Hi, we have an integrator setting up parcel runs for one customer, a port that makes its own hydrogen. They want an uncrewed cargo gyroplane that can also hover, to carry spares and samples between quays and outstations. The load is their standard carton, 290 x 478 x 244 mm and up to 6.8 kg, which it has to set down and let go of on command while they watch by live video. A hop is up to 10 km with about five minutes of hovering, fully loaded. It must run on their hydrogen, through the standard 700 bar nozzle (H70, ISO 17268), and one fill should give two hours of running.

It lives in a shipping container with a door 2.34 m wide and has to go in ready to fly, nothing folded or taken off, whichever way the rotor happens to stop. Their permit is written for 47.2 kg without cargo. It works outdoors in rain. A touchdown at 2 m/s mustn't bend anything. If the lift drive quits on the way, it must still come down under control. The crew must be able to stop everything from outside the rotor's reach, and whatever they handle between flights has to work without tools.

We'd build about 50 a year. It's a mid-priced machine: good bearings and motors are fine, aerospace prices aren't. Remember that we're a small airframe workshop. We have no composite lay-up and nobody trained for it, and fifty a year won't pay for hard tooling.

# The design

**What the door, the carton and the permit ask for**

Everything that turns must fit through 2.34 m at any angle. The carton hangs between the legs, so they must straddle it and still spring. I size the drive for 58.4 kg loaded, because my parts estimate comes out above the permit mass, at 56.7 kg with a carton, and the changes still to come will add to it. That is 573 N in hover.

**Two propellers that also hold the torque**

A gyroplane with one pusher propeller has nothing to hold its body still once the rotor is driven. A tail rotor about 1.1 m back could do it with 40 N, but it would be dead weight in cruise. Two coaxial rotors would double the most expensive mechanism. I put one propeller on each stub wing, 733 mm from the centreline. Hover takes about 44 N m, so one propeller pulling 60 N at 0.733 m balances it. The rotor leans back 6° to cancel that pull.

The 711 mm propellers make the aircraft 2 x 733 + 711 = 2,177 mm wide. The rotor is 1,826 mm across, so its tips stay 175 mm inside the propeller circles. A larger rotor would hover on less power. On 2.62 m² the ideal power is 5.4 kW, or 8.3 kW at a figure of merit of 0.65.

**Blade pitch without a swashplate**

Hover needs coarse pitch and gliding needs fine pitch. A swashplate with collective control would do both, at the cost of more bearings, links and actuators. Here each blade grip slides 8 mm outward on a fixed spindle against 13 disc springs, and slanted grooves turn it by 12°. The pull is 0.35 kg m x speed²: 3.2 kN at 920 rpm, where the grips start to open, and 11.9 kN at 1,760 rpm, where they are fully open. If the drive fails, the rotor slows and sheds pitch by itself. A rocker keeps the grips equal.

At 2,100 rpm the pull is 16.9 kN, and the spindle and springs bring it to about 20 kN at the hub. A spindle of 20 mm bored 13 has 105 mm² left beside its dowel hole, which makes about 190 MPa before bending, so the spindles are 42CrMo4. The blades are routed ash, grain along the span. The 46 x 20 mm tang carries 8 kN at about 11 MPa beside its bolt holes. In both, bending by the lift, the holes' notches and fatigue come on top, and have to be worked out before release.

**Driving and tilting the head**

A hollow outrunner rated at 67 N m turns the mast directly, with no gearbox. A sprag clutch rated at 85 N m lets the mast run on. At 85 N m the mast sees 31 MPa where it is 25 mm outside and 14 mm inside, before the keyway's notch. The key is worked harder: 6.8 kN on a side 2 x 14 mm is 240 MPa. Two 7205 angular-contact bearings carry the mast.

The whole head tilts on a cross, ±10° in pitch and ±5° in roll. Two 6 N m servos work together for pitch and opposed for roll. With level arms, their weakest position, they give 2 x 6 x 56/30 = 22 N m in roll and 2 x 6 x 90/30 = 36 N m in pitch. A rotor leaning its full 6° in hover asks for 573 x 0.286 x sin 6° = 17 N m in roll and 18 N m in pitch. The axes share the servos, but the rotor can lean its 6° in only one direction at a time. Roll alone takes 17 x 30/112 = 4.6 N m a servo and pitch 18 x 30/180 = 3.0, so the worst direction between them takes √(4.6² + 3.0²) = 5.5. That is close to 6 on an estimated mass, and leaves out the weight of the tilted head and rotor. Stronger servos must be worked out, and then tried fully loaded. On all the stops together the blades pass about 30 mm above the propellers.

**Hydrogen for the day, packs for the hover**

Three 1.2 kW fuel cells cannot hover the aircraft alone, and cells that could would be too heavy. Two 500 Wh packs supply the peaks and recharge from the cells on the ground. Hover draws about 10 kW: 8.3 for the rotor, 0.7 for the propeller that holds the torque, and a tenth lost on the way. Five minutes takes (10 - 3.6)/12 = 0.53 kWh from the packs. The 14 litre, 700 bar tank holds about 0.56 kg, or some 8.4 kWh at 45 % efficiency.

The tank lies under the mast, with the cells ahead of it, partly under the hatch. The packs hang on the skids, where the crew can reach them. Each comes off by hand: pull the plug, draw the bolt, slide the case 16 mm forward and lift it away.

**Skins and frames for fifty aircraft**

Formed ASA gives large, weatherproof skins from cheap moulds. The shells are 1.5 mm thick, with keel and crest sloped as draft. Formed strips of the same sheet are glued inside their seams, as glass tape in epoxy would be lay-up. Fairings, wings and ducts are powder-printed PA12, mostly 0.8 to 1.5 mm thick, which needs no tooling and lets one piece carry ribs and bosses.

The loads of rotor, wings, tank and legs enter through frames, which spread them into the skins. The cargo rack hangs on the belly skin itself, by two bonded pads. They must also be screwed through it to bars between the bulkheads, which have still to be laid out round the tank and the cells' air. A welded 6061 pylon of 50 x 1.5 mm box runs to two bulkheads, and a 7075 tube carries both wings. The main and tail bulkheads are birch plywood. The nose and rear ones are phenolic laminate, because the legs bend them out of their plane. The head's base, cross and yoke, the rotor hub and the grips are milled or turned 7075.

**Legs that straddle the carton**

Each pair of legs is one 7075 bow: an 8 mm ladder bonded between 1.2 mm strips. A solid bar as stiff as the windowed part would be 9.2 mm thick and weigh nearly twice as much there. Skids and packs are unsprung, which leaves about 120 N on a front foot and 133 N on a rear one. At the first window the front bow sees 120 N x 455 mm / 517 mm³ = 106 MPa per g, and the rear about 108. With an estimated sag of 28 mm per g, 2 m/s gives 3.8 g and 410 MPa, against a yield of 503.

The carton hangs from a 3 mm rack by two straps. One actuator draws a bar out of both eyes, so both let go together.

**Leads, hoses and rain**

Propeller leads run inside the wings, with a plug at each root. Rotor leads climb the pylon through two rubber grips, then hang in one long bow that flexes as the head tilts. Hydrogen is shut off inside the tank's neck, and leaked gas runs aft under the crest to a vent. The container needs open vents in its roof, or this gas gathers there. The radio's stop output drops the motor contactor and the gas valve without the autopilot. Servos and mast bearings are sealed, a slinger throws off water that runs down the mast, and the belly has drains.

**Building it and opening it again**

The pylon, three of the four bulkheads and the tank are built up first, and the shells close round them. Cells and power units go in through the hatch on one frame, then the avionics shelf. The head is built on the bench and held by eight M6 screws. The tank can leave by the hatch once the equipment frame is out.

**Check against the brief**

The model that follows doesn't have the changes I still ask for, and they all hold up its release.

- Door, 2.34 m: met, 2,177 mm wide, about 80 mm free on each side.
- Carton and 6.8 kg: met for size and release. Load: missed until bars back the rack's pads. Setting it down: missed, as it falls the last 95 mm at its front edge and about 200 mm at its rear. Once the bar is drawn, cords from a braked drum must lower the straps by 200 mm, and then come off by themselves.
- 47.2 kg without cargo: missed. I estimate 49.9 kg. A 19 litre tank would add about 2 kg. The 14 litre one is slimmer, not shorter, as a shorter one would miss one of its two rings. The changes still to come put some of that back; without composite skins I see no way to remove the rest. Can the permit be raised?
- Five minutes of hover: to be tested. The packs hold 1.0 kWh for the 0.53 needed.
- 10 km hop: to be tested. At 25 m/s and an estimated sink of 5.5 m/s, cruise takes about 5.3 kW, so the packs add 0.19 kWh. Much longer legs would drain them.
- Two hours a fill: about 2.3 at full cell output, to be tested.
- H70 nozzle: met, on the port flank.
- 2 m/s touchdown: to be tested. The legs hold on paper if all four feet share the load and the rotor still carries the weight. With a carton on, they spring 3.8 x 28 = 106 mm and have 28 + 95 = 123. On legs 50 mm shorter the carton would touch the ground above about 1.35 m/s. The sag is only estimated.
- Descent without lift drive: to be tested. The short blades then work close to stall. Broader ones must give a margin, with springs to match their greater pull, or the grips open at too low a speed. Both are to be worked out.
- Stop from outside: met for the three motors and the gas. Missed for the rotor and propellers, which have no brakes and coast to rest. The mast needs a brake, the propeller motors relays that short their windings. Both may work only on the ground, as a relay that closed in hover would let the body spin.
- Live video: camera and radio are in, but a picture from 10 km away isn't shown. The radio link must be calculated for that range, then tried.
- No tools between flights: met, as packs, arming plug, filler cap and straps all work by hand.
- Rain: to be tested, as cooling air enters openly. The deck's controller and the head lid's 96 mm hole, wider than the 78 mm slinger above it, need baffles first.
- No composite lay-up: met, as glued strips of formed ASA back the skins' seams.
- Price: not costed. The parts list must be priced for 50 a year before anything is released.

One more weak spot is mine: the hub has no precone, so flapping will shake the head twice a turn. Its arms must be angled upward, by an angle still to be worked out from the blades' lift and pull, and the 35 mm that they hang under the teeter pin must then be matched to it.

design.py (build123d, millimetres) builds the pieces and their assembly, and ends with product, the parts list, where each made piece names the folder of its shop programs. Its other words: bodies: what moves as one, the first standing still; joins: how the copies of a body hold; joints: a tree, each at 0 in the pose drawn; stops: copies that meet at the end of a range; loops: pins that close a linkage; springs: their two ends; cables: drawn only; order: each copy with the way it comes from, and how far; show: about six seconds of the product at work; yearly: how many are made in a year; spec: the ratings, loads, sizes and flows of such a product; drives: what moves each axis; tools: tool points with their payload; balances: it walks, flies, swims or balances. Part 1 of 5:

FILE: design.py
"""Gyro-helicopter: an uncrewed cargo gyroplane that also hovers."""
import functools
import math
from bisect import bisect

from build123d import *

# The pod's frame has x to port, y aft and z up, and stands nose down on the skids.

# ---- Pod
POD_PITCH, POD_HEIGHT = 8, 560
POD_ROWS = [  # station, half width, top, bottom
    (-757, 0, -82, -82), (-717, 113, -33, -98), (-647, 181, 20, -126), (-517, 239, 103, -171), (-337, 258, 179, -206), (-117, 239, 223, -207),
    (123, 192, 233, -172), (383, 133, 218, -106), (643, 82, 187, -29), (883, 43, 149, 42), (1093, 13, 117, 94)]
NOSE, TAIL = POD_ROWS[0][0], POD_ROWS[-1][0]
FULLNESS, WAIST = 2.6, 0.42  # the section's exponent, and the height of its widest line
VEE = 0.026  # the slope at keel and crest is the shells' draft
SKIN, FAIRING_WALL, BOND, SEAM, HATCH_GAP = 1.5, 0.9, 0.1, 0.15, 0.6
SHELL_END, CONE_WALL, CONE_SPIGOT, CONE_SCREW = 726, 1.2, 12, (720, 119)
SEAM_STRIP, KEEL_STRIP, DECK_STRIP, CREST_STRIP = (38, 1.5), (-640, 712), (-270, 590), (604, 712)  # formed strips glued inside each seam: width and thickness; from and to
HATCH_EDGE = [(-258, 260), (-258, 105, 150), (-292, 5, 300), (-405, -168, 110), (-560, -192, 140), (-662, -128, 70), (-684, -30, 120), (-684, 260)]  # on the slanted trim plane
DECK_EDGE, DECK_FRONT = [(18, 625, 8), (196, -347)], [(55, -258, 180), (150, -288.5, 150), (230, -348)]  # in plan, port halves
SILL_WIDTH, SILL_THICK, SILL_SPLIT, SILL_LEAN = 16, 3, -470, 45
HATCH_SCREWS = [(-268, 120), (-292, 22), (-350, -72), (-425, -152), (-545, -175), (-632, -133), (-668, -52)]
GILL_WINDOW = [(-150, 66, 12), (-345, 66, 12), (-425, -108, 12), (-222, -108, 12)]
GILL_STATIONS, GILL_RAKE, GILL_WIDTH, GILL_HALF = (-218, -262, -306, -350), 23, 22, 72
# The cells' fans move 0.1 m3/s: in by the scoop and through the controllers' fins, out by the hood, a plenum on each side and the gills; nowhere over 9 m/s.
PLENUM, PLENUM_X, DUCT_WALL = [(-146, 126, 4), (-302, 126, 4), (-349, 70), (-429, -112, 12), (-219, -112, 12), (-146, 66)], 188, 0.8
CONTROLLER_SIZE, CONTROLLER_BODY, CONTROLLER_FINS, CONTROLLER_DEPTH = (116, 72), (98, 62), (96, 16), 20  # its flange lies this far under the skin
CONTROLLER_SCREWS = [(x, y) for x in (-53.5, 53.5) for y in (-28, 28)]
TOP_CONTROLLER, SIDE_CONTROLLER = -137, (-50, 98)
DECK_HOLE = (134, 160, 36, 0, 107)
SCOOP_FROM, SCOOP_TO, SCOOP_WIDTH, SCOOP_FLOOR = -430, -292, 230, -250
SCOOP_HOLE = (88, 104, 12, 66, -360)
BULKHEAD, MAIN_FRAME, TAIL_FRAME = 4, -26, 596  # thickness and front faces
CAMERA_STATION, CAMERA_SEAT, STUB_AERIAL, WHIP_AERIAL, BEACON_STATION = -672, -126, (-192, -514), (-28, 795), 672
CAMERA_WELL, CAMERA_SCREWS, SMA = 36, [(-12, 0), (12, 0)], 6.35
DRAINS = [(26, -265), (26, -140), (26, 60)]
ARMING_PLUG, FILLER, VENT, DETECTOR_Z = (110, -40), (-90, -20), (-165, -70), 206  # on the port flank, in the belly and under the crest
CREST_VENT, BATTERY_LEAD, GROMMET = (26, 700), (185, -449), (25, 19)  # leaked gas runs aft under the crest and out by the vent

# ---- Pylon, inside
POST, POST_WALL, POST_RAKE, POST_DRAIN, BEAM_HEIGHT = 50, 1.5, 17, 15, 175
END_PLATE = (112, 60, 4)
END_BOLTS = [(x, z) for x in (-42, 42) for z in (-18, 18)]
FLANGE_Z, FLANGE_THICK, FLANGE, FLANGE_PILOT = 992, 6, (128, 80, 9), 30
HEAD_BOLTS = [(x, y) for x in (-56, 56) for y in (-30, -10, 10, 30)]  # the head comes off with these eight
PYLON_ROWS = [(208, 104, -42, 312), (226, 88, -20, 284), (238, 70, -3, 254), (256, 56, 4, 230), (290, 50, -3, 207), (360, 49, -28, 178), (446, 48, -60, 146)]  # height, half width, nose, tail
PYLON_TOP = 984
CABLE_GRIP = (POST / 2 + 9, 62, 8)  # half width, reach from the post's middle, thickness
GRIP_HEIGHTS = (60, 130)  # up the post; above the second, the leads are free to follow the head
POWER_CORE = 9  # 16 mm2 in silicone
GRIP_HOLES = {"U": (-12, -48, POWER_CORE), "V": (0, -48, POWER_CORE), "W": (12, -48, POWER_CORE), "signals": (-24, -50, 8)}

# ---- Wings and nacelles
SPAR_Y, SPAR_Z, CENTRE_SPAR, CENTRE_WALL, OUTER_SPAR, OUTER_WALL = -47, 166, 32, 1.4, 29, 1
WING_JOINT, SPAR_SOCKET, SPAR_BOLT, WING_FROM, WING_TIP, NACELLE_X = 270, 80, 260, 284, 663, 733
WING_NOSE, WING_LEAD, LEAD_HOLE, COLLAR = -72, -12, 14, 3.5  # the motor's lead runs behind the spar
WING_ARCS = [(12, 45), (34, 30), (80, 15), (2.5, 56.4)]  # radius and angle, from the leading edge to the thickest place, and at the trailing edge
ROOT_ROWS = [(128, 33, -72, 236), (158, 30, -74, 160), (190, 26, -75, 88), (228, 23, -75, 46), (WING_FROM - 0.5, 21.5, -74, 31)]  # span, half thickness, nose, tail
ROOT_EDGE = [(152, -100), (152, -40, 60), (142, 0, 200), (139, 50, 200), (139, 197)]  # in plan: the fairing's upper edge ends blunt, and the bond's epoxy fills it out
ROOT_LAND = 7  # behind that edge the fairing is solid down to the skin, for the bond
CLAMP_X, CLAMP_SIZE, CLAMP_BOLT = 100, (64, 20.5, 14), 24
MOUNT_BOSS, MOUNT_BACK, MOUNT_FLANGE, MOUNT_FACE, MOUNT_REACH, MOUNT_ARM = (38, 34), -17, 18, 26, 61.5, 14
MOUNT_CROSS, MOTOR_BOLT_R = (-12, 12), 42
MOTOR_D, MOTOR_LONG, PROP_SEAT, PROP_HUB, PROP_R, PROP_BOLT_R = 128, 48, 104, 24, 355.5, 15
PROP_PLATE = (42, 4)
PROP_ANGLES = (80, 44)  # port, starboard
PROP_ROWS = [(20, 32, 19, 6), (48, 34, 17, 22), (85, 44, 11, 31), (135, 54, 7, 21), (200, 50, 5, 14), (270, 38, 3.5, 11), (330, 24, 2.4, 9), (PROP_R, 12, 1.6, 8)]  # radius, chord, thickness, angle
COWL_ROWS = [(64, 25.5), (63, 0), (56, -35), (42, -66), (22, -86), (0, -92)]
CUFF_START, COWL_SCREW = 648, 21.5

# ---- Tail
TAIL_NOSE, TAIL_Z, TAIL_SKIN, TAIL_SPAN = 898, 104, 1, 540
TAIL_ARCS = [(3, 50), (19, 28), (214, 12), (0.5, 80.8)]
TAIL_SPAR, TAIL_SPAR_WALL, TAIL_SPAR_Y, TAIL_RIBS, TAIL_RIB = 16, 1, 62, (-290, -35, 35, 290), 10
FIN_X, FIN_FOOT, FIN_HEAD, FIN_TOP_SLOPE, FIN_DRAFT = 553, (970, -102), (826, 276), -6, 28  # foot and head of the leading edge
FIN_CORNERS = [(830, 272, 54), (1196, -97, -124), (970, -99, 145)]  # broken corners: where, and the way they look
FIN_ARCS = [(3, 50), (22, 28), (184, 12), (0.5, 83.4)]

# ---- Landing gear and batteries
BOW_LADDER, BOW_STRIP = 8, 1.2  # each bow is a ladder, bonded between two strips
BOW_THICK, BOW_CROWN, BOW_FOOT, BOW_KNEE, BOW_BOLT, FOOT_BOLTS = BOW_LADDER + 2 * (BOW_STRIP + BOND), 42, 26, 80, 40, (10, 28)
BOWS = {  # station, underside of the crown and of the foot, half of the flat crown, (radius, angle) of each arc
    "front": (-495, -215, -530.5, 50, [(600, 43)]),
    "rear": (262, -185, -636.5, 50, [(90, 29), (1250, 17)])}
BOW_LAYERS = {"lower strip": (0, BOW_STRIP), "ladder": (BOW_STRIP + BOND, BOW_LADDER), "upper strip": (BOW_THICK - BOW_STRIP, BOW_STRIP)}  # above the underside, thickness
BOW_RAIL, BOW_CORNER = 4, 4  # the width of rails, ribs and rungs, and the windows' corners; the ladder is solid at crown and feet and in the tight bends
BOW_WINDOWS = {"front": (54, 92, 5, 3), "rear": (107, 92, 5, 2)}  # from the crown to the first, pitch, count, how many have a rib down the middle
BOW_SET = {"front": 4.9, "rear": 4}  # the bows stand as drawn under the loaded aircraft: their first arcs are rolled this many degrees further
EDGE_BREAK = 0.25  # on the bows' cut edges, for hands, paint and the leads that are tied along them
TIE_DOWN, TIE_DOWN_HOLE = 62, 10  # an ear on the rear bow, this far down its upper flat
GEAR_BEAM, GEAR_SPACER, BEAM_SCREWS = (124, 12, 16), (6.4, 12, 45), (24, 56)  # each bow is bolted through the skin to a beam on a bulkhead
NOSE_FRAME, REAR_FRAME = BOWS["front"][0] + GEAR_BEAM[1] / 2, BOWS["rear"][0] - GEAR_BEAM[1] / 2 - BULKHEAD
SKID_X, SKID_THICK, GROUND = 505, 8, -50  # the skids stand this far under the datum of all heights
BOW_TAPER = (48, SKID_X - BOW_THICK - 5)  # between these a bow narrows from its crown to its foot
SKID_OUTLINE = [(-668, 100, 22), (-640, 0, 70), (520, 0, 70), (582, 100, 14)]
SKID_POCKETS, SKID_POCKET, SKID_WEB = [(-396, -236), (-228, -68), (-60, 100), (150, 312), (366, 500)], 82, 1.5  # in the inner face
CASE_SIZE, CASE_WALL, CASE_X, CASE_Z, CASE_FROM, CASE_TO, CAP_PLUG = (66, 95, 5), 1, 548, 90, -525, 150, 30
STUD_Y, STUD_Z, STUD_SLIDE, LATCH_Y, LATCH_Z, PLUG_Y = (-510, 135), 66, 16, -512, 110, -479
LATCH_SCREWS, LATCH_BITE = (-548, -526), 8

# ---- Cargo rack
RACK_PITCH, RACK_AT, RACK_THICK, RACK_WIDE, RACK_FROM, RACK_TO = 12.5, (0, 4, 338), 3, 294, -269, 246
RACK_PADS, RACK_BOLT, STRAP_Y, STRAP = (-222, 222), 62, (-165, 165), (18, 3)
RACK_RIM, RACK_SPINE, RACK_WINDOWS = 8, (22, 30), [(4, 160), (170, 212)]  # the spine to starboard and to port; windows from and to, fore and aft alike
CARTON = (290, 478, 244)
BAR_X, BAR_THICK, BAR_STROKE, BAR_GUIDES, BAR_DRIVE = 22, 3, 16, (-120, 125), 70
ACTUATOR_SCREWS = [(-12, -30), (-12, 10)]

# ---- Power
TANK_D, TANK_Z, TANK_FROM, TANK_TO, TANK_DOME = 220, 14, -30, 330, 90
BAND_FEET = [(x, TANK_Z + z) for x, z in ((-93, 88), (93, 88), (-93, -88), (93, -88))]
TANK_LINER, VALVE_PORT, REGULATOR_SEAT = 3.5, 18, 26
TRAY_Z, TRAY_THICK, TRAY_HALF, TRAY_NOSE, TRAY_FROM, TRAY_TO, TRAY_LIP = -127, 1.5, 185, 148, -490, -180, 14
SHELF_HALF, SHELF_FROM, SHELF_TO, SHELF_SCREWS = 168, -574, -493, (-558, -508)
RAIL, RAIL_X, TRAY_SCREWS = 10, 63, (-478, -424, -364, -304)
CELL_SIZE, CELL_X, CELL_Y, CELL_FEET = (110, 205, 205), (-126, 0, 126), -296, [(x, y) for x in (-40, 40) for y in (-85, 85)]
CELL_MOUNT, CELL_FANS, FAN_D, CELL_TOP_SCREWS = 8, (-50, 50), 88, [(-46, -92), (46, -92)]
CELL_PORTS, CELL_PORT_Z, CELL_INLET = {"plus": -32, "CAN out": -10, "CAN in": 10, "minus": 32}, 102, (36, 185)  # leads at the front, gas at the back
HOOD_TO, HOOD_HIGH = -150, 37
POWER_Y, SHELF_Y = -448, -533  # both rows lie open under the hatch
UNITS = {  # on the equipment frame and the shelf: size, places, half the distance between its two screws
    "Contactor": ((46, 62, 58), [(-122, POWER_Y)], 24), "Fuse": ((22, 72, 26), [(x, POWER_Y) for x in (-44, -83, 44)], 26), "Bus bar": ((20, 80, 24), [(-15, POWER_Y), (15, POWER_Y)], 30),
    "Fuse box": ((44, 28, 24), [(108, POWER_Y)], 9), "Converter": ((50, 76, 22), [(143, SHELF_Y), (-143, SHELF_Y)], 30),
    "Autopilot": ((46, 72, 28), [(93, SHELF_Y)], 28), "Radio": ((46, 72, 18), [(-93, SHELF_Y)], 28)}
BOARD_SIZE, BOARD_HOLES, STANDOFF = (104, 76, 1.6), [(x, y) for x in (-47, 47) for y in (-33, 33)], 12
SOCKETS = {  # on the power board
    "supply A": (-33, 30), "supply B": (-19, 30), "port servo": (3, 30), "starboard servo": (27, 30), "contactor": (-44, 17), "valve": (-44, 5), "arming": (-44, -7), "radio": (-41, -19),
    "latch": (-31, -31), "camera": (-17, -31), "beacon": (-4, -31), "detector": (10, -31), "pickup": (26, -31), "CAN": (40, 19), "autopilot": (30, -19)}

# ---- Head
PITCH_Z, ROLL_Z, GIMBAL_PIN = 1020, 1036, 8
TILTS = {"pitch": 10, "roll": 5}  # on these stops and the teeter's together, the blades pass 30 over the propellers
BASE_Z, BASE_TOP, LUG_IN, LUG_OUT, LUG_HALF, CROSS, CROSS_BORE = FLANGE_Z + FLANGE_THICK, 1006, 22.1, 35, 11, 42, 22
BALL_X, BALL_Y, BALL_Z, BALL_WIDE, SERVO_ARM = 56, 90, 1023, 14, 30
YOKE_Z, YOKE_TOP, YOKE_D, YOKE_HOLE, HEAD_PLATE = 1052, 1059, 108, 42, 4
PLATE_TOP = YOKE_TOP + HEAD_PLATE
SPIGOT_D, SPIGOT_Z, TUBE_D, MOTOR_Z, MOTOR_TOP, BELL_D = 60, 1057, 62, 1068, 1140, 176
BEARING, LOWER_BEARING, UPPER_BEARING, CLUTCH_Z = (25, 52, 15), 1064, 1115, 1138  # 7205 and CSK25
MOTOR_BOLTS, BELL_BOLTS = (45, 6), (41, 6)  # radius, count
KEY, KEY_RISE = (8, 5, 14), 2  # DIN 6885-3 B: width, height, length; the depth of the keyways in the rings of the CSK25 PP
SEAT_FIT, BORE_FIT, PIN_FIT = 0.01, 0.035, 0.03  # interference of the mast (k5), of the aluminium seats (P6, still tight when warm) and of the dowel holes
MAST_FOOT, MAST_COLLAR, MAST_NECK, MAST_TOP, MAST_FLATS, MAGNET_Z, SLINGER_Z = 1054, 1200, 1252, 1336, 31.8, 1168, 1229
SERVO_MOUNT, SERVO_Y, SERVO_Z, SERVO_CASE, SERVO_OFFSET = (60, 90, 3, 44), BALL_Y + SERVO_ARM, 1122, (30, 60), 15
SERVO_SCREWS = [(y, z) for y in (-8, 8) for z in (-34, 34)]
MOUNT_SCREWS = [(x, SERVO_Y + y) for x in (-17, 17) for y in (-13, 13)]
PICKUP_LEAD, PICKUP_ARM, PICKUP_SCREWS, ARM_SCREWS = 84, 3, [(-7, 44), (7, 44)], [(0, SERVO_Y - 12), (0, SERVO_Y + 12)]
TAB_X, TAB_Y, TAB_Z = 88, (-48, 48), 1048
FAIRING_ROWS = [(980, 76, -124, 174), (988, 85, -134, 185), (1002, 94, -144, 193), (1026, 101, -151, 196), (1064, 104, -155, 194), (1128, 105, -156, 188), (1195, 105, -156, 180)]
LID_ROWS = [(1195, 105, -156, 180), (1203, 99, -147, 168), (1213, 77, -110, 124), (1221, 46, -58, 62), (1224, 27, -27, 27)]
LID_SCREWS = [(x, y) for sx in (1, -1) for x, y in ((sx * 81, -92), (sx * 62, 100))]
HEAD_WALL, HEAD_TAPER, LID_HOLE = 1.5, 0.3, 96
HEAD_RIM = 1.2  # the fairing's mouth is trimmed upright this far inside its lower edge, so that the lip is blunt
IMPELLER_D, IMPELLER_Z, IMPELLER_VANES = 136, 1196, 12  # draws the motor's air in by the lid's hole and blows it out at the fairing's open foot

# ---- Rotor; x runs along the blade from the teeter pin
TEETER_Z, ROTOR_AZIMUTH, TEETER_POSE, TEETER, UNDERSLING = 1322, -76, 5, 6, 35
HUB_HALF, HUB_WIDE, HUB_BOSS, HUB_WINDOW, CHEEK_R, TEETER_PIN = 52, 60, 40, (50, 38, 8.5), 14, 10
SPINDLE_PIN, DOWEL = 38, (10, 50)  # level, on the spindle's neutral axis in flap; 130 MPa of shear at top speed
GRIP_D, GRIP_BORE, GRIP_THREAD, GLAND_FACE, GLAND_FLANGE, GLAND_END, GRIP_SEAM, GRIP_FLOOR, GRIP_END, STUB_D, STUB_END = 58, 50.6, 52, 52.5, 55.5, 70, 186, 190, 200, 24, 233
THRUST_BEARING, THRUST_BALLS, THRUST_RING = (25, 42, 11), (6.35, 14), (25.2, 36, 5.4)  # ISO 104 51105, between the spring and the spindle's head
SPINDLE_STEPS = [(20, 26), (THRUST_BEARING[0] + SEAT_FIT, 78), (50, 138), (14, 152)]  # diameter, from
THRUST_SEAT, SPRING_GUIDE = 4, THRUST_BEARING[0] - 0.02  # the seat's length under the head; up to it the bearing slides on by hand
SPINDLE_END, SPINDLE_BORES, SPINDLE_FLANGE, SPINDLE_FLATS = 213, (13, 108, 9), 5, 22  # bored through: from the root, so deep, and from the tip
STROKE, TWIST, CAM_AT, CAM_PIN, CAM_FLOOR, CAM_WIDE = 8, 12, 141.5, (6, 8), 20.5, 6.1
# The grips govern the rotor. Each pulls with 0.35 kg m on a stack of disc springs, 53.3 free, 50.6 shut (3.2 kN, 920 rpm) and 42.6 open (11.9 kN, 1,760 rpm).
GRIP_SPRING, SPRING_SEAT = (25.4, 50, 3, 13), (40, 50, 1)  # DIN 2093 A 50: bore, outside, thickness, discs in series; DIN 988
ROCKER_ARM, ROCKER_TAIL, ROCKER_THICK, ROCKER_SWING, LINK_STUD, LINK_WIDE = 19, 48, 3, 31, 73, 9
BALANCE_WEIGHT = (30, 10.5)  # on the far cheek, against the rocker and its links
SHIM = 0.5
CUFF_THICK, CUFF_BOLT, CUFF_TOP, CUFF_END, TANG_FROM, TANG, BLADE_BOLTS = 32, 221, 292, 318, 239, (46, 20), (262, 284)
ROTOR_R = 913
BLADE_ROWS = [(410, 96, 14, -1), (890, 72, 9.5, -4), (ROTOR_R, 46, 8.8, -4)]  # radius, chord, thickness, pitch when shut
PITCH_AXIS, CAMBER, FOIL_TAPER = 0.36, 0.02, 0.55  # of the chord
BLADE_BLEND, TIP_WEIGHT, TIP_WEIGHT_AT = CUFF_END, (4, 56), [(2, -0.5), (8.5, -0.5)]  # in the nose, against flutter

SUB = Mode.SUBTRACT
SIDE, FRONT = Plane.YZ, Plane.XZ
AFT = Plane((0, 0, 0), x_dir=(-1, 0, 0), z_dir=(0, 1, 0))
SPAN = Plane((0, 0, 0), x_dir=(0, 0, -1), z_dir=(1, 0, 0))  # wing sections: thickness along x, chord along y
TRIM = Plane((0, 0, 0), x_dir=(0, 1, 0), z_dir=(1, 0, 1))
POD = Pos(0, 0, POD_HEIGHT) * Rot(POD_PITCH, 0, 0)
RACK = Pos(*RACK_AT) * Rot(RACK_PITCH, 0, 0)
HUB = Pos(0, 0, TEETER_Z) * Rot(0, 0, ROTOR_AZIMUTH) * Rot(0, -TEETER_POSE, 0)
UPRIGHT = POD.inverse()
STUB_SEAT = Plane(Pos(*STUB_AERIAL, -148) * Rot(0, 18, 0))


# ---- Sketches and features

def sin(a):
    return math.sin(math.radians(a))


def cos(a):
    return math.cos(math.radians(a))


def circle_of(radius, count, start=0):
    return [(radius * cos(start + 360 * k / count), radius * sin(start + 360 * k / count)) for k in range(count)]


def outline(*corners):
    """A face through corners (x, y), or (x, y, radius) where one is rounded."""
    points, path = [Vector(c[0], c[1]) for c in corners], []
    for k, corner in enumerate(corners):
        p = points[k]
        a, b = (points[k - 1] - p).normalized(), (points[(k + 1) % len(points)] - p).normalized()
        if len(corner) > 2 and corner[2]:
            half = math.acos(a.dot(b)) / 2
            run = corner[2] / math.tan(half)
            path.append((p + a * run, p + (a + b).normalized() * corner[2] * (1 / math.sin(half) - 1), p + b * run))
        else:
            path.append((p,))
    edges = []
    for here, after in zip(path, path[1:] + path[:1]):
        edges += [Edge.make_three_point_arc(*here)] if len(here) > 1 else []
        edges += [Edge.make_line(here[-1], after[0])] if (here[-1] - after[0]).length > 1e-5 else []
    return Face(Wire(edges))


def rect(w, h, r=0, x=0, y=0):
    return outline(*[(x + i * w / 2, y + j * h / 2, r) for i, j in ((-1, -1), (1, -1), (1, 1), (-1, 1))])


def disc(d, x=0, y=0):
    return Face(Wire.make_circle(d / 2, Plane((x, y, 0))))


def hexagon(flats):
    return outline(*circle_of(flats / 2 / cos(30), 6))


def grown(face, amount):
    return Face(face.outer_wire().offset_2d(amount, Kind.INTERSECTION))


def prism(face, low, high, plane=Plane.XY):
    return Solid.extrude(plane.offset(low) * face, plane.z_dir * (high - low))


def pad(face, low, high, plane=Plane.XY, mode=Mode.ADD):
    extrude(plane.offset(low) * face, amount=high - low, dir=plane.z_dir, mode=mode)


def cut(face, low, high, plane=Plane.XY):
    pad(face, low, high, plane, SUB)


def keep(face, low, high, plane=Plane.XY):
    pad(face, low, high, plane, Mode.INTERSECT)


def holes(places, d, low, high, plane=Plane.XY, mode=SUB):
    add([prism(disc(d, x, y), low, high, plane) for x, y in places], mode=mode)


def turned(profile, plane=Plane.XY, mode=Mode.ADD):
    """Revolves corners (radius, height) about the plane's normal."""
    revolve(plane * (Plane.XZ * outline(*profile)), Axis(plane.origin, plane.z_dir), mode=mode)


def ring(bore, d, low, high, edge=0):
    inner = [(bore / 2, high - edge), (bore / 2, low + edge)] if bore else []
    lips = ([(bore / 2 + edge, low)], [(bore / 2 + edge, high)]) if edge and bore else ([], []) if bore else ([(0, low)], [(0, high)])
    outer = [(d / 2 - edge, low), (d / 2, low + edge), (d / 2, high - edge), (d / 2 - edge, high)] if edge else [(d / 2, low), (d / 2, high)]
    return lips[0] + outer + lips[1] + inner


def walk(run, lift):
    """The points of each flat (a length) and arc (radius, angle) of a run that curves to the right, this far to its left."""
    at, heading, stretches = Vector(0, lift), 0, []
    for step in run:
        if isinstance(step, tuple):
            radius = step[0] + lift
            centre = at - Vector(sin(heading), cos(heading)) * radius
            stretches.append([centre + Vector(sin(heading + step[1] * k), cos(heading + step[1] * k)) * radius for k in (0, 0.5, 1)])
            heading += step[1]
        else:
            stretches.append([at, at + Vector(cos(heading), -sin(heading)) * step])
        at = stretches[-1][-1]
    return stretches


def aerofoil(arcs, nose, grow):
    """A symmetric section of arcs with its chord along y, or what lies this far outside of it."""
    *front, (radius, angle) = arcs
    rear = (walk(front, 0)[-1][-1].X - radius * sin(angle)) / (1 - sin(angle)), 90 - angle
    return Face(Wire([Edge.make_three_point_arc(*[(side * p.X, nose - p.Y) for p in arc]) for side in (1, -1) for arc in walk([*front, rear, arcs[-1]], grow)]))


def spline(xs, ys):
    """The natural cubic spline through the values, as a function."""
    steps, bends = [b - a for a, b in zip(xs, xs[1:])], [0.0] * len(xs)
    for _ in range(40):
        for i in range(1, len(steps)):
            kink = (ys[i + 1] - ys[i]) / steps[i] - (ys[i] - ys[i - 1]) / steps[i - 1]
            bends[i] = (6 * kink - steps[i - 1] * bends[i - 1] - steps[i] * bends[i + 1]) / (2 * (steps[i - 1] + steps[i]))

    def value(x):
        i = min(max(bisect(xs, x) - 1, 0), len(steps) - 1)
        a, b = (xs[i + 1] - x) / steps[i], (x - xs[i]) / steps[i]
        return a * ys[i] + b * ys[i + 1] + ((a ** 3 - a) * bends[i] + (b ** 3 - b) * bends[i + 1]) * steps[i] ** 2 / 6
    return value


def faired(rows, count):
    """Rows at even steps on smooth curves through the given ones."""
    run = [0]
    for a, b in zip(rows, rows[1:]):
        run.append(run[-1] + math.dist(a, b) ** 0.5)
    curves = [spline(run, column) for column in zip(*rows)]
    return [[f(run[-1] * k / count) for f in curves] for k in range(count + 1)]


def drop_point(half, nose, tail, taper, t):
    fullest = (math.sqrt(1 + 8 * taper ** 2) - 1) / (4 * taper) if taper else 0
    return Vector(half * sin(t) * (1 + taper * cos(t)) / (math.sqrt(1 - fullest ** 2) * (1 + taper * fullest)), nose + (tail - nose) * (1 - cos(t)) / 2)


def drop(half, nose, tail, taper=0.45, seam=180):
    """A streamlined section, with its chord along y."""
    return Face(Wire([Edge.make_spline([drop_point(half, nose, tail, taper, seam + 15 * k) for k in range(24)], periodic=True, parameters=list(range(25)))]))


def lofted(faces, ruled=False):
    return Solid.make_loft([f.outer_wire() for f in faces], ruled)


def drop_body(rows, wall=0, plane=Plane.XY, taper=0.45, seam=180):
    """A loft of streamlined sections (height, half width, nose, tail); with a wall, the room inside it, open at both ends."""
    rows, sections = faired(rows, 12), []
    for k, row in enumerate(rows):
        a, b = rows[max(k - 1, 0)], rows[min(k + 1, len(rows) - 1)]
        inset = [wall * math.hypot(1, (b[i] - a[i]) / (b[0] - a[0])) for i in (1, 2, 3)]
        past = bool(wall) * 0.2 * ((k == len(rows) - 1) - (k == 0))
        sections.append(plane.offset(row[0] + past) * drop(row[1] - inset[0], row[2] + inset[1], row[3] - inset[2] - 2 * wall, taper, seam))
    return lofted(sections)


def symmetric(half):
    return outline(*half, *[(-c[0], *c[1:]) for c in half[::-1]])


def handed(side):
    """Turns the port piece in the making into its starboard twin."""
    if side < 0:
        mirror(about=Plane.YZ, mode=Mode.REPLACE)


# ---- The pod's skin

POD_LINES = [spline([math.sqrt(r[0] - NOSE) for r in POD_ROWS], [r[k] for r in POD_ROWS]) for k in (1, 2, 3)]


def skin_point(u, angle):
    half, top, bottom = (f(u) for f in POD_LINES)
    c, s = cos(angle), sin(angle)
    r = (abs(c) ** FULLNESS + abs(s) ** FULLNESS) ** (-1 / FULLNESS)
    vee = math.copysign(VEE * half * abs(r * c) * (1 - abs(r * c)) ** 2, -s)
    return Vector(half * r * c, NOSE + u * u, bottom + (top - bottom) * (WAIST + (1 - WAIST if s > 0 else WAIST) * r * s) + vee)


def skin_points(y, inset):
    """The port half of the section at y, this far under the skin, from keel to crest."""
    points = []
    for k in range(17):
        angle, u = -90 + 11.25 * k, math.sqrt(max(y - NOSE, 0.1))
        for _ in range(8 if inset else 1):
            p = skin_point(u, angle)
            normal = (skin_point(u + 0.01, angle) - p).cross(skin_point(u, angle + 0.05) - skin_point(u, angle - 0.05)).normalized()
            u = math.sqrt(max(y + inset * normal.Y - NOSE, 0.01))
        points.append(Vector((p - normal * inset).X * (0 < k < 16), y, (p - normal * inset).Z))
    return points


def skin_curve(points):
    ends = [Vector(1, 0, VEE) * points[1].X, Vector(-1, 0, VEE) * points[-2].X]
    port = Edge.make_spline(points, ends, parameters=list(range(len(points))), scale=False)
    return Wire([port, port.mirror(Plane.YZ)])


def hull_stations(inset):
    reach = math.sqrt(TAIL - NOSE - inset)
    stations = [NOSE + inset + (0.55 + (reach - 0.55) * k / 26) ** 2 for k in range(27)]
    return stations if inset < 2 else stations[3:-1]


@functools.cache
def hull(inset=0):
    return Solid.make_loft([skin_curve(skin_points(y, inset)) for y in hull_stations(inset)])


@functools.cache
def spot(start, way, across=(0, 1, 0)):
    """The plane that touches the skin where a ray from inside leaves it; its x runs along across."""
    point, normal = max(hull().find_intersection_points(Axis(start, way)), key=lambda hit: (hit[0] - Vector(start)).dot(Vector(way)))
    normal = Vector(normal.X * (abs(point.X) > 1), normal.Y, normal.Z).normalized() * (1 if normal.dot(Vector(way)) > 0 else -1)
    return Plane(point, x_dir=Vector(across) - normal * normal.dot(Vector(across)), z_dir=normal)


def hatch_spots(side=1):
    starts = [TRIM.from_local_coords((u, v, 0)) for u, v in HATCH_SCREWS]
    return [spot((side * p.X, p.Y, p.Z), (side, 0, 1), (0, 1, 0.3)) for p in starts]


def controller_spot(side):
    return spot((0, *SIDE_CONTROLLER), (side, 0, 0)) if side else spot((0, TOP_CONTROLLER, 0), (0, 0, 1), (1, 0, 0))


def opening(edge, grow=0, both=False):
    """The room that an outline on the trim plane takes out of the port side, or out of both."""
    room = prism(grown(outline(*edge), grow) if grow else outline(*edge), -22, 320, TRIM)
    if not both:
        return room
    half = room.split(Plane.YZ)
    return half.fuse(half.mirror(Plane.YZ)).clean()


def side_window():
    """The controller's window as seen from the side."""
    plane, (w, h) = controller_spot(1), CONTROLLER_SIZE
    corners = [plane.from_local_coords((i * (w / 2 + 2), j * (h / 2 + 2.5), -3)) for i, j in ((-1, -1), (1, -1), (1, 1), (-1, 1))]
    return outline(*[(p.Y, p.Z, 4) for p in corners])


def top_window():
    return rect(CONTROLLER_SIZE[0] + 3, CONTROLLER_SIZE[1] + 3, 4, 0, TOP_CONTROLLER)


def cone_screw_spot(side):
    return spot((0, *CONE_SCREW), (side, 0, 0))


def shell_holes(side):
    """Holes drilled in a shell, by what they are for: (where, diameter)."""
    below = lambda x, y: spot((side * x, y, -60), (0, 0, -1))
    plumb = lambda x, y: Plane(below(x, y).origin, z_dir=(0, 0, -1))
    found = {"battery leads": (below(*BATTERY_LEAD), GROMMET[0]), "cone screw": (cone_screw_spot(side), 3.2)}
    if side > 0:
        found |= {"arming plug": (spot((0, *ARMING_PLUG), (1, 0, 0)), 16.2), "filler": (spot((0, *FILLER), (1, 0, 0)), 16.2), "beacon lead": (spot((9, BEACON_STATION, 100), (0, 0, 1)), 6),
                  "crest vent": (spot((*CREST_VENT, 100), (0, 0, 1)), 8), "small grommet": (below(30, -85), 10)}
    else:
        found |= {"aerial lead": (spot(tuple(STUB_SEAT.offset(60).origin), tuple(-STUB_SEAT.z_dir)), 10), "small grommet": (below(-VENT[0], VENT[1]), 10)}
    return found | {f"{which} spacer": (plumb(BOW_BOLT, BOWS[which][0]), GEAR_SPACER[1] + 1) for which in BOWS} | {f"drain {y}": (plumb(x, y), 4) for x, y in DRAINS}


# ---- Pod

def shell(side):
    with BuildPart() as part:
        add(hull())
        add(hull(SKIN), mode=SUB)
        keep(rect(400, SHELL_END - NOSE + 10, 0, 200 + SEAM / 2, (SHELL_END + NOSE - 10) / 2), -300, 300)
        add([opening(HATCH_EDGE), prism(symmetric(DECK_EDGE), 90, 300)], mode=SUB)
        add([prism(face, 100, 300, SIDE) for face in (outline(*GILL_WINDOW), side_window(), disc(CENTRE_SPAR + 2, SPAR_Y, SPAR_Z), disc(LEAD_HOLE, WING_LEAD, SPAR_Z))], mode=SUB)
        cut(rect(*SCOOP_HOLE), -300, -150)
        holes([(0, CAMERA_STATION)], CAMERA_WELL, -300, -70)
        handed(side)
        add([prism(disc(d), -6, 6, plane) for plane, d in shell_holes(side).values()], mode=SUB)
    return part.part


def make_port_shell():
    return shell(1)


def make_starboard_shell():
    return shell(-1)


def make_hatch():
    with BuildPart() as part:
        add(hull())
        add(hull(SKIN), mode=SUB)
        add(opening(HATCH_EDGE, -HATCH_GAP, True), mode=Mode.INTERSECT)
        add([prism(disc(3.4), -5, 5, plane) for side in (1, -1) for plane in hatch_spots(side)], mode=SUB)
    return part.part


def deck_plan():
    return (grown(symmetric(DECK_EDGE), -BOND) - symmetric(DECK_FRONT)).face()


def make_deck():
    """The panel that closes the pod over the tank bay, round the pylon."""
    with BuildPart() as part:
        add(hull())
        add(hull(SKIN), mode=SUB)
        keep(deck_plan(), 90, 300)
        add([prism(face, 150, 300) for face in (rect(*DECK_HOLE), top_window())], mode=SUB)
    return part.part


def deck_edge(y):
    (x0, y0, _), (x1, y1) = DECK_EDGE
    return x0 + (x1 - x0) * (y - y0) / (y1 - y0)


def seam_strip(ends, middle, low, high):
    """Glued inside a seam, half on each skin; middle gives the seam's x at a station."""
    pad(outline(*[(middle(y) + k * SEAM_STRIP[0] / 2, y) for k in (1, -1) for y in ends[::k]]), low, high)
    add(hull(SKIN + BOND / 2), mode=Mode.INTERSECT)
    add(hull(SKIN + BOND / 2 + SEAM_STRIP[1]), mode=SUB)


def make_keel_strip():
    with BuildPart() as part:
        seam_strip(KEEL_STRIP, lambda y: 0, -300, 300)
        keep(outline((KEEL_STRIP[0], -300), (KEEL_STRIP[1], -300), (KEEL_STRIP[1], 50), (KEEL_STRIP[0], -60)), -SEAM_STRIP[0], SEAM_STRIP[0], SIDE)
    return part.part


def make_crest_strip():
    with BuildPart() as part:
        seam_strip(CREST_STRIP, lambda y: 0, 120, 300)
        plane, d = shell_holes(1)["beacon lead"]
        cut(disc(d), -6, 6, plane)
    return part.part


def deck_strip(side):
    """Glued to the shell first, it is the ledge that the deck is bonded onto."""
    with BuildPart() as part:
        seam_strip(DECK_STRIP, deck_edge, 110, 300)
        holes([(SPAR_Y, SPAR_Z)], CENTRE_SPAR + 2, 100, 300, SIDE)
        handed(side)
    return part.part


def make_port_deck_strip():
    return deck_strip(1)


def make_starboard_deck_strip():
    return deck_strip(-1)


def sill(side, front):
    """The ledge under the hatch's edge, with bosses for its inserts"""
    spots = [p for p in hatch_spots() if (p.origin.Y < SILL_SPLIT) == front]
    with BuildPart() as part:
        add(opening(HATCH_EDGE, SILL_WIDTH))
        add(opening(HATCH_EDGE, -SILL_WIDTH), mode=SUB)
        keep(rect(300, 300, 0, 150.5, SILL_SPLIT + (-150.2 if front else 150.2)), -70, 230)
        add(hull(SKIN + SILL_THICK), mode=SUB)
        add([prism(disc(9), -SKIN - 7, 0, p) for p in spots])
        add(hull(SKIN + BOND), mode=Mode.INTERSECT)
        add([prism(disc(4), -12, 0, p) for p in spots], mode=SUB)
        if not front:
            add(Rot(0, -SILL_LEAN, 0) * part.part, mode=Mode.REPLACE)  # lies flat in the printer
        handed(side)
    return part.part


def make_port_front_sill():
    return sill(1, True)


def make_port_rear_sill():
    return sill(1, False)


def make_starboard_front_sill():
    return sill(-1, True)


def make_starboard_rear_sill():
    return sill(-1, False)


HOOD_Z, HOOD_FROM, HOOD_CORNER = TRAY_Z + TRAY_THICK + CELL_MOUNT + CELL_SIZE[2], CELL_Y - CELL_SIZE[1] / 2, (150, -350)


def hood_window():
    low, high = HOOD_Z + DUCT_WALL, HOOD_Z + HOOD_HIGH - DUCT_WALL
    return outline((HOOD_TO - 2, low), (HOOD_TO - 2, high), (PLENUM[1][0], high), (-330, low))


def gills(side):
    """A flush panel with four slots that let the cooling air out toward the tail. The plenum behind them takes it from the hood."""
    window = outline(*GILL_WINDOW)
    with BuildPart() as face:
        pad(grown(window, -0.3), PLENUM_X, 300, SIDE)
        add(hull(), mode=Mode.INTERSECT)
        add(hull(SKIN + 0.65), mode=SUB)
    with BuildPart() as plenum:
        pad(outline(*PLENUM), PLENUM_X, 300, SIDE)
        cut(grown(outline(*PLENUM), -DUCT_WALL), PLENUM_X + DUCT_WALL, 300, SIDE)
        cut(hood_window(), PLENUM_X, PLENUM_X + DUCT_WALL, SIDE)
    with BuildPart() as part:
        pad(grown(window, 7), PLENUM_X, 300, SIDE)
        add(hull(2 * SKIN), mode=SUB)
        add(plenum.part)
        add(hull(SKIN + BOND), mode=Mode.INTERSECT)
        add(face.part)
        for y in GILL_STATIONS:
            at = spot((0, y, -21), (1, 0, 0)).origin + Vector(-5, 0, 0)
            cut(rect(2 * GILL_HALF, GILL_WIDTH, 3), -22, 30, Plane(at, x_dir=(0, sin(GILL_RAKE), cos(GILL_RAKE)), z_dir=(1, 0.7, -0.7 * sin(GILL_RAKE) / cos(GILL_RAKE))))
        handed(side)
    return part.part


def make_port_gills():
    return gills(1)


def make_starboard_gills():
    return gills(-1)


def bezel(side):
    """A motor controller drops into it from outside. Air runs along the fins and into the pod by a port at each end"""
    plane, (w, h), seat = controller_spot(abs(side)), CONTROLLER_SIZE, -CONTROLLER_DEPTH - 3
    with BuildPart() as part:
        pad(rect(w + 14, h + 14, 6), -10, 0, plane)
        pad(rect(w + 4, h + 4, 5), seat - 2, 0, plane)
        holes(CONTROLLER_SCREWS, 7, seat - 8, seat, plane, Mode.ADD)
        cut(rect(w + 1, h + 1, 4), seat, 1, plane)
        cut(rect(CONTROLLER_BODY[0] + 1, CONTROLLER_BODY[1] + 1, 4), seat - 8, seat, plane)
        cut(rect(w + 20, h - 14), -CONTROLLER_DEPTH, -10, plane)
        add(hull(SKIN + BOND), mode=Mode.INTERSECT)
        holes(CONTROLLER_SCREWS, 2.3, seat - 8, seat, plane)
        handed(side)
    return part.part


def make_deck_bezel():
    return bezel(0)


def make_port_bezel():
    return bezel(1)


def make_starboard_bezel():
    return bezel(-1)


def frame_edge(y):
    """The outline of a bulkhead, lying flat: the narrower of its two faces."""
    pairs = zip(skin_points(y, SKIN + BOND / 2), skin_points(y + BULKHEAD, SKIN + BOND / 2))
    middle = skin_point(math.sqrt(y - NOSE), 0).Z
    points = [Vector(min(a.X, b.X, key=abs), 0, min(a.Z, b.Z, key=lambda z: abs(z - middle))) for a, b in pairs]
    return Face(Rot(-90, 0, 0) * skin_curve(points))


def frame_blank(y):
    """A bulkhead with a scallop over each seam's strip; water runs through the keel's and leaked gas through the crest's."""
    edge = frame_edge(y)
    bounds, scallops = edge.bounding_box(), []
    for side in (1, -1) if DECK_STRIP[0] < y < DECK_STRIP[1] else ():
        at = spot((side * deck_edge(y), y, 100), (0, 0, 1)).offset(-SKIN)
        scallops.append(Pos(at.origin.X, at.origin.Z) * Rot(0, 0, -math.degrees(math.atan2(at.z_dir.X, at.z_dir.Z))) * rect(SEAM_STRIP[0] + 20, 10, 3.5))
    pad(edge, 0, BULKHEAD)
    add([prism(face, 0, BULKHEAD) for face in scallops + [rect(3.6 * SEAM_STRIP[0], 7, 3.2, 0, bounds.min.Y), rect(16, 14, 6, 0, bounds.max.Y)]], mode=SUB)


def beam_screws(which):
    return both_sides([(x, BOWS[which][1] + BOW_THICK + GEAR_SPACER[2] + GEAR_BEAM[2] / 2) for x in BEAM_SCREWS])


def both_sides(places):
    return [(side * x, y) for x, y in places for side in (1, -1)]


def rail_seats():
    return [rect(RAIL + 0.2, RAIL + 0.2, 1.6, x, TRAY_Z - RAIL / 2) for x in (-RAIL_X, RAIL_X)]


def frame_bolts():
    return [(x, BEAM_HEIGHT + z) for x, z in END_BOLTS]


def clamp_bolts():
    return both_sides([(CLAMP_X, SPAR_Z + k * CLAMP_BOLT) for k in (-1, 1)])


def make_nose_frame():
    """Floor frame over the front leg bow"""
    with BuildPart() as part:
        frame_blank(NOSE_FRAME)
        keep(rect(380, 100, 0, 0, TRAY_Z - 50.2), 0, BULKHEAD)
        add([prism(rect(RAIL + 0.2, 2 * RAIL + 0.2, 1.6, x, TRAY_Z), 0, BULKHEAD) for x in (-RAIL_X, RAIL_X)], mode=SUB)
        holes(beam_screws("front"), 5.5, 0, BULKHEAD)
    return part.part


def make_main_frame():
    """Carries the pylon, the wing spar and the tank"""
    with BuildPart() as part:
        frame_blank(MAIN_FRAME)
        holes([(0, TANK_Z)], TANK_D + 6, 0, BULKHEAD)
        add([prism(outline(*[(s * x, z, r) for x, z, r in ((250, 22, 0), (176, 22, 10), (128, 140, 10), (190, 168, 0), (250, 168, 0))]), 0, BULKHEAD) for s in (1, -1)], mode=SUB)
        add([prism(face, 0, BULKHEAD) for face in rail_seats()], mode=SUB)
        holes(both_sides([(170, -30)]), 72, 0, BULKHEAD)
        holes(both_sides([(146, -108), (96, -146)]) + [(0, -152)], 44, 0, BULKHEAD)
        holes(both_sides([(74, 200)]), 22, 0, BULKHEAD)
        holes(frame_bolts() + clamp_bolts(), 6.6, 0, BULKHEAD)
        holes(BAND_FEET, 5.5, 0, BULKHEAD)
    return part.part


def make_rear_frame():
    """Carries the pylon and the tank, over the rear leg bow"""
    with BuildPart() as part:
        frame_blank(REAR_FRAME)
        holes([(0, TANK_Z)], TANK_D + 6, 0, BULKHEAD)
        holes(both_sides([(92, 155)]), 36, 0, BULKHEAD)
        holes(frame_bolts(), 6.6, 0, BULKHEAD)
        holes(BAND_FEET + beam_screws("rear"), 5.5, 0, BULKHEAD)
    return part.part


def make_tail_frame():
    with BuildPart() as part:
        frame_blank(TAIL_FRAME)
        cut(rect(132, 190, 62, 0, 72), 0, BULKHEAD)
    return part.part


def keel_relief():
    """Room for the bead of the shells' seam, under what is bonded across it."""
    return hull(-0.6) & prism(rect(6, 700, 0, 0, -100), -300, -100)


def make_scoop():
    """Takes cooling air into the room under the fuel cells"""
    back = lambda inset: [(SCOOP_TO - 70 - inset / 2, SCOOP_FLOOR + inset, 90 - inset), (SCOOP_TO - 2.5 * inset, -210), (SCOOP_TO - 2.5 * inset, -150 + inset)]
    with BuildPart() as part:
        pad(outline((SCOOP_FROM, -150), (SCOOP_FROM, SCOOP_FLOOR), *back(0)), -SCOOP_WIDTH / 2, SCOOP_WIDTH / 2, SIDE)
        for low, high in ((1, SCOOP_WIDTH / 2 - 2.5), (2.5 - SCOOP_WIDTH / 2, -1)):
            cut(outline((SCOOP_FROM - 1, -140), (SCOOP_FROM - 1, SCOOP_FLOOR + SKIN), *back(SKIN)), low, high, SIDE)
        add(hull(-BOND), mode=SUB)
        add(keel_relief(), mode=SUB)
    return part.part


def make_camera_pad():
    with BuildPart() as part:
        holes([(0, CAMERA_STATION)], 56, CAMERA_SEAT - 6, -90, mode=Mode.ADD)
        add(hull(-BOND), mode=SUB)
        holes([(0, CAMERA_STATION)], CAMERA_WELL, CAMERA_SEAT - 3, -90)
        holes([(0, CAMERA_STATION)], 10, CAMERA_SEAT - 6, CAMERA_SEAT)
        holes([(x, CAMERA_STATION) for x, _ in CAMERA_SCREWS], 3.4, CAMERA_SEAT - 6, CAMERA_SEAT)
    return part.part


def make_aerial_pad():
    with BuildPart() as part:
        pad(disc(34), 0, 40, STUB_SEAT)
        add(hull(-BOND), mode=SUB)
        cut(disc(SMA + 0.15), 0, 40, STUB_SEAT)
    return part.part


# ---- Pylon

POST_TOP = (UPRIGHT * Pos(0, 0, FLANGE_Z)).position
POST_LONG = (POST_TOP.Z - BEAM_HEIGHT - POST / 2) / cos(POST_RAKE)
BEAM_FROM, BEAM_TO = MAIN_FRAME + BULKHEAD + END_PLATE[2], REAR_FRAME - END_PLATE[2]


def box_tube(w, h, r, wall, length):
    pad(rect(w, h, r), 0, length)
    cut(rect(w - 2 * wall, h - 2 * wall, max(r - wall, 0)), 0, length)


def make_pylon_beam():
    with BuildPart() as part:
        box_tube(POST, POST, 0, POST_WALL, BEAM_TO - BEAM_FROM)
    return part.part


def make_pylon_post():
    with BuildPart() as part:
        pad(rect(POST, POST), -20, POST_LONG + 20)
        cut(rect(POST - 2 * POST_WALL, POST - 2 * POST_WALL), -20, POST_LONG + 20)
        split(bisect_by=Plane.XY.rotated((-POST_RAKE, 0, 0)))
        split(bisect_by=Plane((0, 0, POST_LONG), z_dir=(0, sin(POST_RAKE + POD_PITCH), cos(POST_RAKE + POD_PITCH))), keep=Keep.BOTTOM)
        holes([(0, POST_DRAIN)], 5, 0, POST, FRONT)  # lets rain out
    return part.part


def make_pylon_plate():
    with BuildPart() as part:
        pad(rect(*END_PLATE[:2], 8), 0, END_PLATE[2])
        holes(END_BOLTS, 6.6, 0, END_PLATE[2])
        holes([(0, 0)], 30, 0, END_PLATE[2])
    return part.part


def make_pylon_flange():
    with BuildPart() as part:
        pad(rect(*FLANGE), 0, FLANGE_THICK)
        holes([(0, 0)], FLANGE_PILOT + 0.3, 0, FLANGE_THICK)
        holes(HEAD_BOLTS, 6.6, 0, FLANGE_THICK)
    return part.part


def make_cable_grip():
    """Bonded round the post; its holes are tight on the head's leads, and take their pull off the terminals."""
    half, reach, thick = CABLE_GRIP
    with BuildPart() as part:
        pad(symmetric([(half, 0), (half, -reach, 12)]), 0, thick)
        cut(rect(POST + 2 * BOND, POST + 2 * BOND), 0, thick)
        add([prism(disc(0.9 * d, x, y), 0, thick) for x, y, d in GRIP_HOLES.values()], mode=SUB)
    return part.part

def pylon_fairing(side):
    with BuildPart() as part:
        add(drop_body(PYLON_ROWS, 0, taper=HEAD_TAPER, seam=-90))
        add(drop_body(PYLON_ROWS, FAIRING_WALL, taper=HEAD_TAPER, seam=-90), mode=SUB)
        keep(rect(200, 600, 0, 100 + BOND / 2, 100), 600, PYLON_TOP, Plane(UPRIGHT))
        add(hull(-BOND), mode=SUB)
        handed(side)
    return part.part


def make_port_pylon_fairing():
    return pylon_fairing(1)


def make_starboard_pylon_fairing():
    return pylon_fairing(-1)


# ---- Wings and nacelles

OUTER_SPAR_FROM, OUTER_SPAR_TO = WING_JOINT - SPAR_SOCKET, NACELLE_X + MOUNT_BOSS[0] / 2


def make_centre_spar():
    with BuildPart() as part:
        turned(ring(CENTRE_SPAR - 2 * CENTRE_WALL, CENTRE_SPAR, -WING_JOINT, WING_JOINT))
        holes([(0, k * SPAR_BOLT) for k in (-1, 1)], 5.1, -CENTRE_SPAR, CENTRE_SPAR, FRONT)
    return part.part


def outer_spar_holes():
    return [SPAR_BOLT] + [NACELLE_X + x for x in MOUNT_CROSS]


def make_outer_spar():
    with BuildPart() as part:
        turned(ring(OUTER_SPAR - 2 * OUTER_WALL, OUTER_SPAR, OUTER_SPAR_FROM, OUTER_SPAR_TO))
        holes([(0, z) for z in outer_spar_holes()], 5.1, -OUTER_SPAR, OUTER_SPAR, FRONT)
    return part.part


def make_spar_plug():
    """Keeps the wing bolt from crushing the spars"""
    with BuildPart() as part:
        pad(disc(OUTER_SPAR - 2 * OUTER_WALL - 0.3), SPAR_BOLT - 10, SPAR_BOLT + 10)
        holes([(0, SPAR_BOLT)], 5.5, -OUTER_SPAR, OUTER_SPAR, FRONT)
    return part.part


def make_spar_clamp():
    """Half of a clamp; its back lies on y = 0"""
    w, h, thick = CLAMP_SIZE
    with BuildPart() as part:
        pad(rect(w, h, 0, 0, h / 2), 0, thick)
        holes([(0, MAIN_FRAME - SPAR_Y)], CENTRE_SPAR, 0, thick)
        holes([(k * CLAMP_BOLT, thick / 2) for k in (-1, 1)], 6.6, -h, 0, FRONT)
    return part.part


WING_BOLT_SEAT, WING_INSERT = SPAR_Y - 20, SPAR_Y + 17


def root_plan(inset, span):
    """From this far behind the fairing's upper edge out to that span."""
    return outline(*[(c[0] + inset, *c[1:]) for c in ROOT_EDGE], (span, ROOT_EDGE[-1][1]), (span, ROOT_EDGE[0][1]))


def wing_root(side):
    plane = SPAN.shift_origin((0, 0, SPAR_Z))
    with BuildPart() as room:
        add(drop_body(ROOT_ROWS, SKIN, plane))
        keep(root_plan(ROOT_LAND, WING_JOINT - 20), 100, 300)
    with BuildPart() as part:
        add(drop_body(ROOT_ROWS, 0, plane))
        add(room.part, mode=SUB)
        add(hull(-BOND), mode=SUB)
        keep(root_plan(0, WING_FROM), 100, 300)
        pad(aerofoil(WING_ARCS, WING_NOSE, COLLAR), WING_JOINT - 2, WING_FROM - 0.5, plane)
        cut(aerofoil(WING_ARCS, WING_NOSE, -0.5), WING_JOINT, WING_FROM, plane)
        holes([(0, WING_LEAD)], LEAD_HOLE + 4, WING_JOINT, WING_FROM - 0.5, plane, Mode.ADD)
        add([prism(disc(d, y, SPAR_Z), 200, 300, SIDE) for d, y in ((CENTRE_SPAR + 0.3, SPAR_Y), (LEAD_HOLE, WING_LEAD))], mode=SUB)
        holes([(-SPAR_BOLT, SPAR_Z)], 6, WING_BOLT_SEAT, WING_INSERT + 10, AFT)
        holes([(-SPAR_BOLT, SPAR_Z)], 10.5, WING_NOSE - 10, WING_BOLT_SEAT, AFT)
        handed(side)
    return part.part


def make_port_wing_root():
    return wing_root(1)


def make_starboard_wing_root():
    return wing_root(-1)


def make_wing():
    """A fairing with three ribs, bonded over the outer spar."""
    middle = (WING_FROM + WING_TIP) / 2
    with BuildPart() as part:
        pad(aerofoil(WING_ARCS, WING_NOSE, 0), WING_FROM, WING_TIP)
        for low, high in ((WING_FROM + 6, middle - 3), (middle + 3, WING_TIP - 6)):
            cut(aerofoil(WING_ARCS, WING_NOSE, -FAIRING_WALL), low, high)
        holes([(0, SPAR_Y)], OUTER_SPAR + 0.3, WING_FROM, WING_TIP)
        holes([(0, WING_LEAD)], LEAD_HOLE, WING_FROM, WING_TIP)
    return part.part


def mount_star():
    half = MOUNT_ARM / 2
    corners = [(MOUNT_REACH, -half, 2), (MOUNT_REACH, half, 2), (24, half, 7), (18, 18, 8), (half, 24, 7)]
    return outline(*[(x * cos(a) - y * sin(a), x * sin(a) + y * cos(a), r) for a in (45, 135, 225, 315) for x, y, r in corners])


def radial(angle, z=0):
    return Plane((0, 0, z), x_dir=(0, 0, 1), z_dir=(cos(angle), sin(angle), 0))


def make_motor_mount():
    """z runs forward along the motor's axis, x outward along the spar"""
    with BuildPart() as part:
        pad(rect(*MOUNT_BOSS, 3), MOUNT_BACK, MOUNT_FLANGE)
        pad(mount_star(), MOUNT_FLANGE, MOUNT_FACE)
        holes([(0, 0)], OUTER_SPAR + 0.1, -MOUNT_REACH, MOUNT_REACH, SIDE)
        holes(circle_of(MOTOR_BOLT_R, 4, 45), 5.5, MOUNT_FLANGE, MOUNT_FACE)
        holes([(x, 0) for x in MOUNT_CROSS], 5.1, MOUNT_BACK, 0)
        holes([(x, 0) for x in MOUNT_CROSS], 5, 0, MOUNT_FACE)  # M5
        for angle in (135, 225):
            holes([(0, 0)], 3, MOUNT_REACH - 8, MOUNT_REACH, radial(angle, COWL_SCREW))  # M3
            holes([(0, 0)], 2.5, MOUNT_REACH - 10, MOUNT_REACH, radial(angle, COWL_SCREW))
    return part.part


def cowl_body(wall):
    rows = [(max(r - wall, 0), z + wall * (z < -60)) for r, z in COWL_ROWS]
    side = Edge.make_spline([Vector(r, 0, z) for r, z in rows], [Vector(0, 0, -1), Vector(-1, 0, 0)], scale=False)
    top = Vector(0, 0, rows[0][1])
    return Solid.revolve(Face(Wire([side, Edge.make_line(side @ 1, top), Edge.make_line(top, side @ 0)])), 360, Axis.Z)


def make_cowl():
    """Slides on from behind; its cuff takes the wing's tip."""
    section = Plane((0, 0, SPAR_Y), x_dir=(0, 1, 0), z_dir=(-1, 0, 0))
    reach, thickest = NACELLE_X - CUFF_START, walk(WING_ARCS[:-1], 0)[-1][-1]
    with BuildPart() as part:
        pad(aerofoil(WING_ARCS, WING_NOSE, 2), 30, reach, section)
        keep(rect(200, 200), -100, -4)
        add(cowl_body(0))
        add(cowl_body(FAIRING_WALL), mode=SUB)
        cut(aerofoil(WING_ARCS, WING_NOSE, 0.4), 0, reach, section)
        cut(rect(2 * thickest.X + 1, 60, 0, 0, WING_NOSE - thickest.Y - 30), 0, reach, section)
        for angle in (135, 225):
            holes([(0, 0)], 8, MOUNT_REACH, MOTOR_D / 2 - 0.6, radial(angle, COWL_SCREW), Mode.ADD)
            holes([(0, 0)], 3.4, MOUNT_REACH, MOTOR_D, radial(angle, COWL_SCREW))
    return part.part


def prop_plate_profile():
    return ring(10.1, PROP_PLATE[0], 0, PROP_PLATE[1], 0.5)
